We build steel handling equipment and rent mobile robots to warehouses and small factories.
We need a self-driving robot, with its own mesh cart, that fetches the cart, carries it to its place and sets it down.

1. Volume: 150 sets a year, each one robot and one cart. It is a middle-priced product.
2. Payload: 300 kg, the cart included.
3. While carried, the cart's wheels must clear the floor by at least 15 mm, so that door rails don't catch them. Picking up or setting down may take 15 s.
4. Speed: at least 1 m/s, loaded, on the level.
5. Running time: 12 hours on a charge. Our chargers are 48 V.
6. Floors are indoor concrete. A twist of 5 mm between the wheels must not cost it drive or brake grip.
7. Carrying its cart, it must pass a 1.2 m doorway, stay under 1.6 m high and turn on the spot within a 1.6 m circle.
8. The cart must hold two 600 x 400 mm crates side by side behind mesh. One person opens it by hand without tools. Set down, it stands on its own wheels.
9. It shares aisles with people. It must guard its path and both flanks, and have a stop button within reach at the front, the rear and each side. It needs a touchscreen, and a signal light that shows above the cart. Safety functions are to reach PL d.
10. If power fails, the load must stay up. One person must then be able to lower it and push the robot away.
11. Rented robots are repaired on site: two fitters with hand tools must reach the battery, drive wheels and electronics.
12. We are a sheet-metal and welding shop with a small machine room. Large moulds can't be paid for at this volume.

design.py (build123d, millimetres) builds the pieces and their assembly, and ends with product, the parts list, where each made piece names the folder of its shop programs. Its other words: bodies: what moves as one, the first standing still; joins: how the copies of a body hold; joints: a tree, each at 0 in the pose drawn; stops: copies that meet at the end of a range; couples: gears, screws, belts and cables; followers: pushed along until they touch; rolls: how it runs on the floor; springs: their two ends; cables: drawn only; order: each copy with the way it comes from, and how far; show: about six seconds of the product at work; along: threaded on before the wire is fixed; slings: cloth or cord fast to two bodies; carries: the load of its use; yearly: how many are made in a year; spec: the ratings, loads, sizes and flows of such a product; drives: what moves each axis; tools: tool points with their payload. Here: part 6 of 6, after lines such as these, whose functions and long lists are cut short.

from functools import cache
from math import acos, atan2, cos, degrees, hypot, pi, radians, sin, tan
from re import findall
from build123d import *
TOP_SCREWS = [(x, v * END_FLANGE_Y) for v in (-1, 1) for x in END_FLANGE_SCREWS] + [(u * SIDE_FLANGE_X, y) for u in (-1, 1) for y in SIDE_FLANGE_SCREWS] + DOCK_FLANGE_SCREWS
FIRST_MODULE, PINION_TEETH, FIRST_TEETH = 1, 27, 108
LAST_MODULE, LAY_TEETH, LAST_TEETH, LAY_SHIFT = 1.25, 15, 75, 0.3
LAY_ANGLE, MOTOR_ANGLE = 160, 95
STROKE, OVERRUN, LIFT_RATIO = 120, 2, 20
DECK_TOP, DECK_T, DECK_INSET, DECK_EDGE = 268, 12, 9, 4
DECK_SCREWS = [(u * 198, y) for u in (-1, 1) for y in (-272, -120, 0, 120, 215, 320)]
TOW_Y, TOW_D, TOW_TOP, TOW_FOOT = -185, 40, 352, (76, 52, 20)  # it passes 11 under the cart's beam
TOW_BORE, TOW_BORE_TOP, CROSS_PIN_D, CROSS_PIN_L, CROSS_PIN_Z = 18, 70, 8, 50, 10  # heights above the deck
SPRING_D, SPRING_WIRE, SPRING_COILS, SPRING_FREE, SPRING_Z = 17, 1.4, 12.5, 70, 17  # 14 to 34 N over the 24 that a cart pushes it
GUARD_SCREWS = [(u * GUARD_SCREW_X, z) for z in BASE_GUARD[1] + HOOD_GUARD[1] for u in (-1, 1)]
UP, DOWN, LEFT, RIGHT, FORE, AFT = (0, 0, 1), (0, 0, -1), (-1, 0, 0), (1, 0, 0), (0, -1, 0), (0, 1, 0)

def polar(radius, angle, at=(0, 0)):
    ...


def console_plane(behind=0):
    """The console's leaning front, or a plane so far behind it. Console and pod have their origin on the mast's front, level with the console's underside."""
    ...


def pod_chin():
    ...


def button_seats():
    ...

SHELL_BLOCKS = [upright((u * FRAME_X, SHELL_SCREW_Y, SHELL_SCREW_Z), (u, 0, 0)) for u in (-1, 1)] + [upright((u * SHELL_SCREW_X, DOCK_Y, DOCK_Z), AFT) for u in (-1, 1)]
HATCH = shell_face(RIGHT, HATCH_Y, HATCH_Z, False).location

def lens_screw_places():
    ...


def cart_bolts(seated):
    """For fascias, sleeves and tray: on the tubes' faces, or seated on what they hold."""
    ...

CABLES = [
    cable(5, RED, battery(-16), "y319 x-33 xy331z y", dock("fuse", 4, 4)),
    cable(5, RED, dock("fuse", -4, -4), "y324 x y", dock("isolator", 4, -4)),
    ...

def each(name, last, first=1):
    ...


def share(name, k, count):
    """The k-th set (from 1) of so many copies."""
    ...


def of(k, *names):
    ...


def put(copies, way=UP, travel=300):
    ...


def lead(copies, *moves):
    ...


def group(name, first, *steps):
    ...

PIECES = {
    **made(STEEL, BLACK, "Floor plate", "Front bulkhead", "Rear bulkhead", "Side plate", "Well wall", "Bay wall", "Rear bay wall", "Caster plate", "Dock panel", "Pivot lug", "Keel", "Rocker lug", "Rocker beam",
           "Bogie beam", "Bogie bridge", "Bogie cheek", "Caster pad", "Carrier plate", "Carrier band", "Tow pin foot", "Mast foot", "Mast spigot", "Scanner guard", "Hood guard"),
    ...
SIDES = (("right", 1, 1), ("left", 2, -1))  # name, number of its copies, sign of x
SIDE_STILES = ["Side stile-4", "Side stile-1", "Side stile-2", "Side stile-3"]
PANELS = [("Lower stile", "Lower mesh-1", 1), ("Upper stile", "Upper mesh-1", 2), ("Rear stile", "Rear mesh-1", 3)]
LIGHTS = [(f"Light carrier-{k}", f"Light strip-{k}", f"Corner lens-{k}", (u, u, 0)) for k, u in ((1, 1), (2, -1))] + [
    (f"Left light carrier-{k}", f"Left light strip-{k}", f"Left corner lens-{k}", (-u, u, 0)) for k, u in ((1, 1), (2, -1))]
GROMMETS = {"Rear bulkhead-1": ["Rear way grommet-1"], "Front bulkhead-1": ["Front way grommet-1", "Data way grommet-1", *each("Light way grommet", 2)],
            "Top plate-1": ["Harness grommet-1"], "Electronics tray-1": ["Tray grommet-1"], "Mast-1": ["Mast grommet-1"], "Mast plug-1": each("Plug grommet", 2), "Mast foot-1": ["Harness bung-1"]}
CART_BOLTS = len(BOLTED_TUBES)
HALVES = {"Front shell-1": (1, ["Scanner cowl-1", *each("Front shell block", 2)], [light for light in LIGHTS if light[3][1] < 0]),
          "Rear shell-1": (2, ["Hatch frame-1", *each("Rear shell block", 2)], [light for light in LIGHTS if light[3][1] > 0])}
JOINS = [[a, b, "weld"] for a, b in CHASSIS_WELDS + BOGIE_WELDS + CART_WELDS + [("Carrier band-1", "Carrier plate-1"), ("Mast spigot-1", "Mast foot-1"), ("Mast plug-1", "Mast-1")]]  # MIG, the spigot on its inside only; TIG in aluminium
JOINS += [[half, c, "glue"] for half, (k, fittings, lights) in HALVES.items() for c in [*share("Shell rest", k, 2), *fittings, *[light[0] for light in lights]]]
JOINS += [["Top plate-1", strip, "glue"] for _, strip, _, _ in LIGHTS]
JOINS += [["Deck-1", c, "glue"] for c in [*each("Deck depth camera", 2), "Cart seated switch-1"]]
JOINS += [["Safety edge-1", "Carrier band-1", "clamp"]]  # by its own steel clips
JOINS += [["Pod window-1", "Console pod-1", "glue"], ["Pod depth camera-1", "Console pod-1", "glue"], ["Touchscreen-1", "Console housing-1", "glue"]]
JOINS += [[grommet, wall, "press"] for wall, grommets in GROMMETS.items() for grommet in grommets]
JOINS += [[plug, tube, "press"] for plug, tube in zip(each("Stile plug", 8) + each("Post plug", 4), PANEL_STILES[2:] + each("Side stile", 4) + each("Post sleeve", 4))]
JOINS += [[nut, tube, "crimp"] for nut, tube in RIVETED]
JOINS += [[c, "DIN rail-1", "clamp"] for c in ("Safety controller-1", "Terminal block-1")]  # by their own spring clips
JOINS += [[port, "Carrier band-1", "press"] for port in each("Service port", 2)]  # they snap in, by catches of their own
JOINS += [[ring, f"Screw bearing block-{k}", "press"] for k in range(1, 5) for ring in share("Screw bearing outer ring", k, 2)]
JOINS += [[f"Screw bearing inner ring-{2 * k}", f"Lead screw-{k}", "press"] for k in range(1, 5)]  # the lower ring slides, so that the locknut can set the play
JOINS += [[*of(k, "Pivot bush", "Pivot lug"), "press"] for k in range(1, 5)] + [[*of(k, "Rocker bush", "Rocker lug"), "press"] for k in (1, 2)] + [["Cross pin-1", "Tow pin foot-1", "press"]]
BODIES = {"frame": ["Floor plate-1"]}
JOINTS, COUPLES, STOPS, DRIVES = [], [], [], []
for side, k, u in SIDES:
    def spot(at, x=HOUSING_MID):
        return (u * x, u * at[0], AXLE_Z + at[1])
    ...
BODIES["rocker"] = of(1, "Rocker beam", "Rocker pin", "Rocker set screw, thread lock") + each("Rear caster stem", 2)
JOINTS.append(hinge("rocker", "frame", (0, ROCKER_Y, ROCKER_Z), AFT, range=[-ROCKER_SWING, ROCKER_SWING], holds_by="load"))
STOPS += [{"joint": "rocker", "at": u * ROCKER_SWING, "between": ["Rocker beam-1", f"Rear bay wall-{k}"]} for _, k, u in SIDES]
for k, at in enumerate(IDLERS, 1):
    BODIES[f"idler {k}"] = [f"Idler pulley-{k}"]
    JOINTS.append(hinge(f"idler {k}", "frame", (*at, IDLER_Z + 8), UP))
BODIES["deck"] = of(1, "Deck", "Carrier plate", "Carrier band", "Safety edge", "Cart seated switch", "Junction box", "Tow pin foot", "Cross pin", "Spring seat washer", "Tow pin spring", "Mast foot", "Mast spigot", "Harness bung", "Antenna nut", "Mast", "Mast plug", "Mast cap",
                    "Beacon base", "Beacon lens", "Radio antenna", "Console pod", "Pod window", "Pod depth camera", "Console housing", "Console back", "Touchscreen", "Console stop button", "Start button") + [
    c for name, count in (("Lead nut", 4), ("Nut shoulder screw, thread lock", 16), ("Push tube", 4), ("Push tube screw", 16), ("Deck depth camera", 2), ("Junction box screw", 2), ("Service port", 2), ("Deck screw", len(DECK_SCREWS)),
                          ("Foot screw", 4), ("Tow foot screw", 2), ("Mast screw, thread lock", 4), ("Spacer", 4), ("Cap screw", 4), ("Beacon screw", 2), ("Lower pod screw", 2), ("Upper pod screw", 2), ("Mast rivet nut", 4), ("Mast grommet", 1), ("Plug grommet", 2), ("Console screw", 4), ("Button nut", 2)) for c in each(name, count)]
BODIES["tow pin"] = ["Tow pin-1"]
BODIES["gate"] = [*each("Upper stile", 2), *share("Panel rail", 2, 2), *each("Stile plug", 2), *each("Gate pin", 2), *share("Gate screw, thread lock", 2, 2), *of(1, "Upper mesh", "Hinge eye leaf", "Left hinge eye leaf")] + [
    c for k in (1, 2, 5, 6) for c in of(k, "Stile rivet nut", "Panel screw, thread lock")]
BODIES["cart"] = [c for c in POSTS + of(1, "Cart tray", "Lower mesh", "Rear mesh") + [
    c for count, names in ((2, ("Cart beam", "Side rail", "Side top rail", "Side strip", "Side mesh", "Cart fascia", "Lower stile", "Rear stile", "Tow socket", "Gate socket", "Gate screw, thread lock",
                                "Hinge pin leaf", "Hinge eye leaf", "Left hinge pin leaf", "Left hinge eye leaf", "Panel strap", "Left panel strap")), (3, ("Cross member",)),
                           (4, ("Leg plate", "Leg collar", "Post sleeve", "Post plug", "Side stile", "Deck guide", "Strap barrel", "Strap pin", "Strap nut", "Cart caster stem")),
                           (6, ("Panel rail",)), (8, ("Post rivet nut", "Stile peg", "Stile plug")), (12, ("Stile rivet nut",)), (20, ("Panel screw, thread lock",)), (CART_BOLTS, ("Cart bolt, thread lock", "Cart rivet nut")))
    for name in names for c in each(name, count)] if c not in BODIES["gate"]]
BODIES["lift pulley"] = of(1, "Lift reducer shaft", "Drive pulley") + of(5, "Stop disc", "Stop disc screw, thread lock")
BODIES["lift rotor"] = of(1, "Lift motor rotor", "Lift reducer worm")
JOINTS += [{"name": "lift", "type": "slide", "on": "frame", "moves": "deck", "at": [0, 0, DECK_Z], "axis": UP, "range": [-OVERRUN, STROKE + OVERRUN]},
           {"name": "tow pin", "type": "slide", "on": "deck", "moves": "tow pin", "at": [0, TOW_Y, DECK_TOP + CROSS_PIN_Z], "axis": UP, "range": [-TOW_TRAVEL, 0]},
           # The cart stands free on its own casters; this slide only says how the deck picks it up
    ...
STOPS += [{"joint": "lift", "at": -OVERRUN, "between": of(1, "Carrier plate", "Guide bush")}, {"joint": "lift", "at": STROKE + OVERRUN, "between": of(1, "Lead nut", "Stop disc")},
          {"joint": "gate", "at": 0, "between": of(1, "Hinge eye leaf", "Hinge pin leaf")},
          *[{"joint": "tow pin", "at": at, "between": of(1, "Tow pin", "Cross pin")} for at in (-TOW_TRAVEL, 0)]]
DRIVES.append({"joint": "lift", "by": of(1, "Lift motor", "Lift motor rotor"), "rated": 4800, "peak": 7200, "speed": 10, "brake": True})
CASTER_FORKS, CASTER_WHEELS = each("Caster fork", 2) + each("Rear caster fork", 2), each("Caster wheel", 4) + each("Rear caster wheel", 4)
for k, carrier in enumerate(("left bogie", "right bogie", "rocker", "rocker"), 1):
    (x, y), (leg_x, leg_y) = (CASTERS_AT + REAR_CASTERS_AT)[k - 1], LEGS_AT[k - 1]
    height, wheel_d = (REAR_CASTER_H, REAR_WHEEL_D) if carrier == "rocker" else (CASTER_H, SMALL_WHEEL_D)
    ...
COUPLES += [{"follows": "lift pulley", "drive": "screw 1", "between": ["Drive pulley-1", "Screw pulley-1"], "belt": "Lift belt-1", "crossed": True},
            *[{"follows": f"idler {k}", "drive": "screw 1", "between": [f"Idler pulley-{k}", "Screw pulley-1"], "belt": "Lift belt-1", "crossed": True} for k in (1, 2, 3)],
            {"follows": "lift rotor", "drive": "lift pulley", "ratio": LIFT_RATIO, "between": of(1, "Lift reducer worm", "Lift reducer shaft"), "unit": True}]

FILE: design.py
def bearing(name, k):
    return of(k, f"{name} bearing outer ring", f"{name} bearing inner ring")


def drive_module_steps(k, u):
    out, back, radial = (u, 0, 0), (-u, 0, 0), (0, *polar(1, LAY_ANGLE + 180 / LAST_TEETH))
    radial, set_screw = (0, u * radial[1], radial[2]), polar(1, MOTOR_ANGLE + 180 / PINION_TEETH)
    return [
        group(f"cartridge {k}", f"Bearing cartridge-{k}", put(bearing("Axle", 2 * k), out, 60), put(f"Axle seal-{k}", out, 40), put(f"Axle-{k}", out, 120), put(f"Axle spacer-{k}", back, 60),
              put(bearing("Axle", 2 * k - 1), back, 60), put(of(k, "Gear key", "Wheel key"), radial, 60)),
        group(f"layshaft {k}", f"Layshaft-{k}", put(f"First gear-{k}", back, 60), put(bearing("Layshaft", 2 * k - 1), back, 30)),
        group(f"motor {k}", of(k, "Drive motor", "Drive motor rotor"), put(f"Motor pinion-{k}", out, 60), put(f"Pinion set screw, thread lock-{k}", (0, u * set_screw[0], set_screw[1]), 50)),
        group(f"wheel {k}", f"Wheel hub-{k}", {"put": [f"Wheel tread-{k}"], "in_place": "poured"}),
        group(f"bogie {k}", f"Bogie beam-{k}", put(f"Bogie bridge-{k}", out, 40), put(f"Bogie cheek-{k}", out, 40), put(f"Caster pad-{k}", DOWN, 40), put(share("Caster stud", 3 - k, 4), DOWN, 40)),
        group(f"drive {k}", f"Gear housing-{k}", put(share("Cover dowel", k, 2), back, 40), put(f"@bogie {k}", out, 60),
              put(f"@cartridge {k}", out, 100), put(share("Cartridge screw, thread lock", k, 6), out, 80), put(bearing("Layshaft", 2 * k), back, 80), put(f"Output gear-{k}", back, 80), put(f"@layshaft {k}", back, 80),
              put(f"Gear cover-{k}", back, 40), put(share("Gear cover screw, thread lock", k, 8), back, 40), put(f"Layshaft end cap-{k}", out, 80),
              put(f"@motor {k}", back, 60), put(share("Drive motor screw, thread lock", k, 4), back, 160)),
        put(f"@drive {k}"), put(f"Pivot pin-{k}", out, 120), put(f"Pivot pin screw, thread lock-{k}", out, 40),
        put(f"@wheel {k}", out, 120), put(f"Wheel washer-{k}", out, 60), put(f"Wheel screw, thread lock-{k}", out, 60)]


def screw_unit_steps(k):
    return [
        group(f"screw {k}", of(k, "Lead screw", "Lead nut"), put(f"Push tube-{k}"), put(share("Nut shoulder screw, thread lock", k, 4), DOWN, 100), put(f"Stop disc-{k}", UP, 30), put(f"Stop disc screw, thread lock-{k}", UP, 40),
              put(f"Screw pulley-{k}", DOWN, 80), put(bearing("Screw", 2 * k), DOWN, 60), put(f"Screw bearing block-{k}", DOWN, 60), put(bearing("Screw", 2 * k - 1), DOWN, 40), put(f"Screw locknut-{k}", DOWN, 30)),
        lead(f"@screw {k}", (0, 0, 15.1), (5 if k == 2 else -5, -5.5, 0), (0, 0, 300)) if k < 3 else put(f"@screw {k}"),  # the front ones go round the pivot lugs
        put(share("Block screw, thread lock", k, 4), DOWN, 60)]


def panel_steps(stile, mesh, k):
    rails, face = share("Panel rail", k, 2), AFT if k == 3 else FORE
    nuts = [nut for nut, tube, join in JOINS if join == "crimp" and tube.startswith(stile)]
    steps = [put(rails, FORE, 60), put(f"{stile}-2", FORE, 60), put(mesh, FORE, 60), put(nuts, face, 30)]
    if k < 3:
        steps += [put(each("Gate socket", 2), UP, 40) if k == 1 else put(each("Gate pin", 2), DOWN, 40), put(share("Gate screw, thread lock", k, 2), FORE, 30)]
    if k > 1:
        screws = [f"Panel screw, thread lock-{2 * k + n}" for n in (-3, -2, 1, 2)]
        steps += [put(share("Stile plug", k - 1, 2), UP, 30), put(of(k - 1, "Hinge eye leaf", "Left hinge eye leaf"), face, 30), put(screws, face, 30)]
    return group(f"panel {k}", f"{stile}-1", *steps)


def side_wall_steps(k):
    (first, second), sleeves = share("Side stile", k, 2), [f"Post sleeve-{SIDE_STILES.index(stile) + 1}" for stile in share("Side stile", k, 2)]
    way = RIGHT if k == 1 else LEFT
    return group(f"side wall {k}", first, put(of(k, "Side strip", "Side top rail"), way, 60), put(second, way, 60), put(f"Side mesh-{k}", way, 60), put(sleeves, way, 60))


def at_cart_bolts(name):
    ways = [tuple(round(c) for c in Plane(at).z_dir) for at in cart_bolts(True)]
    return [put([f"{name}-{k + 1}" for k in range(CART_BOLTS) if ways[k] == way], way, 750 if way == UP else 30) for way in (FORE, AFT, LEFT, RIGHT, UP)]


def shell_steps(half):
    (k, (fitting, *blocks), lights), screws = HALVES[half], lens_screw_places()
    end, (left, right) = FORE if k == 1 else AFT, share("Shell rest", k, 2)
    return [
        group(f"shell {k}", half, put([left, blocks[0]][:3 - k], RIGHT, 60), put([right, blocks[1]][:3 - k], LEFT, 60), *[put(blocks, FORE, 60)] * (k == 2), put(fitting, FORE if k == 1 else LEFT, 60),
              *[step for carrier, _, lens, way in lights for step in (put(carrier, (-way[0], -way[1], 0), 40), put(lens, way, 60))],
              *[put(f"Lens screw-{n + 1}", tuple(Plane(at).z_dir), 30) for n, at in enumerate(screws) if at.position.Y * end[1] > 0],
              *[put("Hatch-1", HATCH_WAY, 30), put(each("Hatch screw", 4), HATCH_WAY, 30)] * (k == 2)),
        put(f"@shell {k}", end, 600), *[put(f"Shell screw-{n}", tuple(Plane(SHELL_BLOCKS[n - 1]).z_dir), 40) for n in (2 * k - 1, 2 * k)]]


SCREEN_WAY, BUTTON_WAY, CHIN_WAY = tuple(console_plane().z_dir), tuple(Plane(button_seats()[0]).z_dir), tuple(pod_chin().z_dir)
HATCH_WAY = tuple(Plane(HATCH).z_dir)
DOCK_COPIES = of(1, "Main fuse", "Battery isolator", "Brake release switch", "Charge socket")
ORDER = [
    {"put": ["Floor plate-1"]}, put("Keel-1"), put(each("Rocker lug", 2)),
    put(["Front bulkhead-1", "Rear bulkhead-1"]), put(each("Bay wall", 2), FORE, 200), put(each("Rear bay wall", 2), AFT, 200), put(each("Caster plate", 2), AFT, 200), put("Dock panel-1", AFT, 60),
    put(each("Well wall", 4)), put(each("Pivot lug", 4)), put("Side plate-1", RIGHT, 100), put("Side plate-2", LEFT, 100),
    lead("Pivot bush-1", (-30, 0, 0), (0, 0, 200)), put("Pivot bush-2", RIGHT, 60), lead("Pivot bush-3", (30, 0, 0), (0, 0, 200)), put("Pivot bush-4", LEFT, 60),
    lead("Rocker bush-1", (0, 20, 0), (0, 0, 200)), lead("Rocker bush-2", (0, -20, 0), (0, 0, 200)),
    lead("Rear way grommet-1", (0, 40, 0), (0, 0, 200)), put(GROMMETS["Front bulkhead-1"], FORE, 200),
    put("Charge contacts-1", DOWN, 30), put(each("Contact screw", 2), UP, 200), put(DOCK_COPIES, AFT, 60), lead(each("Button nut", 8, 5), (0, -40, 0), (0, 0, 200)),
    lead("Battery connector-1", (0, -40, 0), (0, 0, 200)), lead(each("Connector screw", 2), (0, -40, 0), (0, 0, 200)),
    put(["Safety scanner-2", "Rear stop button-1"], AFT, 60), lead(each("Dock panel screw, thread lock", 6), (0, -50, 0), (0, 0, 200)),
    put(of(1, "Scanner guard", "Hood guard"), AFT, 100), put(each("Guard screw, thread lock", len(GUARD_SCREWS)), AFT, 120),
    lead([*of(1, "Precharge resistor", "Charge relay"), *each("Contactor", 2)], (0, 0, 60), (0, 30, 0), (0, 0, 200)), lead(each("Floor part screw", 12, 5), (0, 0, 80), (0, 30, 0), (0, 0, 200)),
    put("Rocker beam-1"), lead("Rocker pin-1", (0, -140, 0), (0, 0, 200)), put("Rocker set screw, thread lock-1"),  # the pin goes in through the rear way; the bay's leads are then drawn under the beam
    put([*of(1, "Standby battery", "Navigation computer"), *each("Converter standoff", 4)]), put(each("Floor part screw", 18, 13)),
    *[step for k in range(1, 5) for step in screw_unit_steps(k)],
    group("lift drive", "Lift motor plate-1", put(each("Lift post", 4), DOWN, 60), put(each("Post top screw", 4), UP, 40), put(of(1, "Lift reducer", "Lift reducer shaft", "Lift reducer worm"), UP, 80), put(each("Reducer screw", 4), DOWN, 70),
          put(of(1, "Lift motor", "Lift motor rotor"), RIGHT, 60), put(each("Lift motor screw", 4), RIGHT, 140), put("Drive pulley-1", DOWN, 60), put("Stop disc-5", DOWN, 30), put("Stop disc screw, thread lock-5", DOWN, 30)),
    put(each("Idler stud", 3)), *[put(of(k, "Idler pulley", "Idler inner rings")) for k in (1, 2, 3)],
    put(each("Washer", 3)), put(each("Idler screw", 3)), put(each("Washer", 6, 4), DOWN, 40), put(each("Idler lock nut", 3), DOWN, 40),
    {"put": ["Lift belt-1"], "in_place": "threaded"},  # laid slack over the push tubes, with all four nuts on their stop discs; the idlers then draw it tight
    put("@lift drive"), put(each("Post foot screw", 4), DOWN, 60),
    put(of(1, "Converter 12 V", "Converter 24 V")), put(each("Floor part screw", 4)),
    put(each("Servo drive", 3)), lead(each("Servo drive screw, thread lock", 6), (0, -50, 0), (0, 0, 200)),
    group("switches", "Switch bracket-1", put(each("Lift end switch", 2), FORE, 40), put(each("Switch nut", 2), AFT, 30)), put("@switches"), put(each("Switch bracket screw, thread lock", 2)),
    *[step for _, k, u in SIDES for step in drive_module_steps(k, u)],
    put(each("Stop bar", 2), FORE, 200), put(each("Stop bar screw, thread lock", 4), FORE, 200),
    *[put(of(k, "Caster top", "Caster fork") + share("Caster wheel", k, 2), DOWN, 120) for k in (1, 2)],
    *[put(of(k, "Rear caster stem", "Rear caster fork") + share("Rear caster wheel", k, 2), DOWN, 120) for k in (1, 2)],
    *[lead([f"Caster lock nut-{k}" for k in range(1, 9) if (k % 4 > 1) == (u > 0)], (0, 0, -12), (12 * u, 0, 0), (0, 0, -110)) for u in (-1, 1)],
    put("Fan-1", FORE, 200), put("Fan filter-1", FORE, 200), put(each("Fan screw", 4), FORE, 200),
    group("rail", "DIN rail-1", put("Terminal block-1", LEFT, 60), put("Safety controller-1", RIGHT, 60)), put("@rail", FORE, 200), put(each("Rail screw, thread lock", 2), FORE, 200),
    group("tray", "Electronics tray-1", put([*of(1, "Speaker", "Safety scanner", "Tray grommet"), *each("Board standoff", 4)], UP, 80), put(each("Speaker screw", 2), UP, 100),
          put(each("Scanner screw, thread lock", 4), DOWN, 40), put("Controller board-1", UP, 100), put(each("Board screw", 4), UP, 100)),
    put("@tray", FORE, 200), put(each("Tray screw, thread lock", 2)),
    *[group(f"corner {k}", f"Scanner bracket-{k}", put(f"Safety scanner-{k + 2}", UP, 40), put(share("Scanner screw, thread lock", k + 1, 4), DOWN, 40)) for k in (1, 2)],
    put("@corner 1", FORE, 200), put("@corner 2", FORE, 200), put(each("Scanner bracket screw, thread lock", 4), FORE, 200),
    put("Battery-1", LEFT, 480), put(each("Battery screw, thread lock", 2), LEFT, 40), put("Battery screw, thread lock-3", RIGHT, 40),
    *[step for _, k, u in SIDES for step in (put(f"Stop button cup-{k}", (u, 0, 0), 40), put(f"Emergency stop button-{k}", (u, 0, 0), 80), lead(f"Button nut-{k + 2}", (-35 * u, 0, 0), (0, 8, 0), (0, 0, 100)))],
    group("top", "Top plate-1", put(GROMMETS["Top plate-1"] + each("Clamp rivet nut", 2), UP, 60), put(each("Guide bush", 4) + [strip for _, strip, _, _ in LIGHTS], DOWN, 60),
          put(each("Guide bush ring", 4), DOWN, 60), put([*each("Guide bush washer", 16), "Harness clamp-1"], UP, 60), put(each("Guide bush screw, thread lock", 16) + each("Harness clamp screw", 2), UP, 60)),
    put("@top", UP, 120), put(each("Top plate screw, thread lock", len(TOP_SCREWS)), UP, 60),  # the guide bushes' screws, left slack so far, are now tightened from above
    put("Bellows-1", UP, 60),
    group("carrier", "Carrier plate-1", put("Carrier band-1", DOWN, 60), put("Safety edge-1", DOWN, 40), put(each("Service port", 2), FORE, 40)), put("@carrier", UP, 60), put(each("Push tube screw", 16), UP, 40),
    group("foot", "Mast foot-1", put("Mast spigot-1", UP, 40)),
    group("cap", "Mast cap-1", put(of(1, "Beacon base", "Beacon lens"), UP, 30), put(each("Beacon screw", 2), DOWN, 30), put("Radio antenna-1", UP, 100), put("Antenna nut-1", DOWN, 30)),
    group("pod", "Console pod-1", put("Pod window-1", CHIN_WAY, 60), put("Pod depth camera-1", AFT, 80)),
    group("console", "Console housing-1", put(of(1, "Console stop button", "Start button"), BUTTON_WAY, 50), lead(each("Button nut", 2), tuple(Vector(BUTTON_WAY) * -20), (0, 60, 0)), put("Touchscreen-1", SCREEN_WAY, 40)),
    group("mast", "Mast-1", put("Mast plug-1", UP, 30), put(each("Spacer", 4) + each("Plug grommet", 2), UP, 30), put([*each("Mast rivet nut", 4), "Mast grommet-1"], FORE, 30),
          put("@cap", UP, 40), put(each("Cap screw", 4), UP, 100), put("@pod", FORE, 60), put("Console back-1", FORE, 100),
          put(each("Lower pod screw", 2) + each("Upper pod screw", 2), FORE, 120), put("@console", FORE, 100), put(each("Console screw", 4), AFT, 130)),
    group("tow", "Tow pin foot-1", put("Tow pin-1", UP, 60), put("Tow pin spring-1", DOWN, 90), put("Spring seat washer-1", DOWN, 40), put("Cross pin-1", FORE, 60)),
    group("deck", "Deck-1", put("@foot", UP, 40), put("Harness bung-1", UP, 200), put("@tow", UP, 60), put(each("Foot screw", 4) + each("Tow foot screw", 2), DOWN, 40),
          put([*each("Deck depth camera", 2), *of(1, "Cart seated switch", "Junction box")], DOWN, 40), put(each("Junction box screw", 2), DOWN, 40),
          put("@mast", UP, 200), put(each("Mast screw, thread lock", 2), LEFT, 30), put(each("Mast screw, thread lock", 4, 3), RIGHT, 30)),
    put("@deck", UP, 40), put(each("Deck screw", len(DECK_SCREWS)), UP, 60),
    *[step for half in HALVES for step in shell_steps(half)],
    *[panel_steps(*panel) for panel in PANELS], *[side_wall_steps(k) for k in (1, 2)],
    group("cart", "Cart post-1", put("Cart beam-1", FORE, 60), put("Left cart post-1", FORE, 60), put(each("Side rail", 2), UP, 800), put(["Left cart post-2", "Cart post-2"], AFT, 60), put("Cart beam-2", AFT, 60),
          put(each("Cross member", 3), DOWN, 400), put(each("Tow socket", 2) + each("Deck guide", 4), DOWN, 400), put(each("Leg collar", 4), DOWN, 320), put(each("Leg plate", 4), DOWN, 30),
          put(each("Strap barrel", 2), FORE, 30), put(each("Strap barrel", 4, 3), AFT, 30), put(each("Stile peg", 8), UP, 700),
          *at_cart_bolts("Cart rivet nut"), put(["Post rivet nut-1", "Post rivet nut-2", "Post rivet nut-5", "Post rivet nut-6"], FORE, 30), put(["Post rivet nut-3", "Post rivet nut-4", "Post rivet nut-7", "Post rivet nut-8"], AFT, 30),
          put(["@side wall 1"], UP, 700), put(["@side wall 2"], UP, 700), lead("Cart tray-1", (0, 0, 50), (0, -800, 0)),
          put("Cart fascia-1", FORE, 80), put("Cart fascia-2", AFT, 80), *at_cart_bolts("Cart bolt, thread lock"),
          put(of(1, "Panel strap", "Left panel strap"), FORE, 30), put(of(2, "Panel strap", "Left panel strap"), AFT, 30), put(each("Strap pin", 4), UP, 60), put(each("Strap nut", 4), DOWN, 30),
          put("@panel 1", UP, 700), put(of(1, "Hinge pin leaf", "Left hinge pin leaf"), FORE, 30), put("@panel 3", UP, 700), lead(of(2, "Hinge pin leaf", "Left hinge pin leaf"), (0, 0, -20), (0, 30, 0)),
          put(each("Post plug", 4) + each("Stile plug", 8, 5), UP, 120),
          put([f"Panel screw, thread lock-{k + 1}" for k in range(8, 20) if k % 4 < 2], FORE, 30), put([f"Panel screw, thread lock-{k + 1}" for k in range(8, 20) if k % 4 > 1], AFT, 30),
          put("@panel 2", UP, 400),
          *[put(of(k, "Cart caster stem", "Cart caster fork", "Cart caster wheel"), DOWN, 30) for k in range(1, 5)]),
    put("@cart", AFT, 800),
]

product = {
    "name": "Under-ride lifting autonomous mobile robot, 300 kg, with mesh cart",
    "yearly": 150,
    "pieces": PIECES, "bodies": BODIES, "joins": JOINS, "joints": JOINTS, "stops": STOPS, "couples": COUPLES, "drives": DRIVES,
    "slings": [["Bellows-1", "frame", "deck"]],
    "followers": [{"joint": "cart", "between": ["Cross member-1", "Deck-1"], "toward": -1}, {"joint": "tow pin", "between": ["Tow pin-1", "Cart tray-1"], "toward": 1}],
    "springs": [{"copy": "Tow pin spring-1", "from": ["deck", [0, TOW_Y, DECK_TOP + SPRING_Z]], "to": ["tow pin", [0, TOW_Y, DECK_TOP + TOW_BORE_TOP]]}],
    "rolls": {"along": FORE, "wheels": [[f"{side} wheel", f"Wheel tread-{k}"] for side, k, _ in SIDES] + [[f"caster wheel {k}", wheel] for k, wheel in enumerate(CASTER_WHEELS, 1)]},
    "tools": [{"on": "Deck-1", "at": [0, 0, DECK_TOP], "payload_kg": 300}],
    "carries": [{"on": ["Deck-1"], "newtons": 2950}],
    "cables": CABLES, "order": ORDER,
    "show": [{"move": {"lift": STROKE}, "seconds": 2}, {"light": True, "seconds": 0.4}, {"move": {"roll": 700}, "seconds": 2.4}, {"move": {"lift": 0}, "seconds": 1.6}],
    "spec": {"grams": 152000, "size": [1000, 950, 1290], "volts": 48, "watts": 120, "run_hours": 12},
}
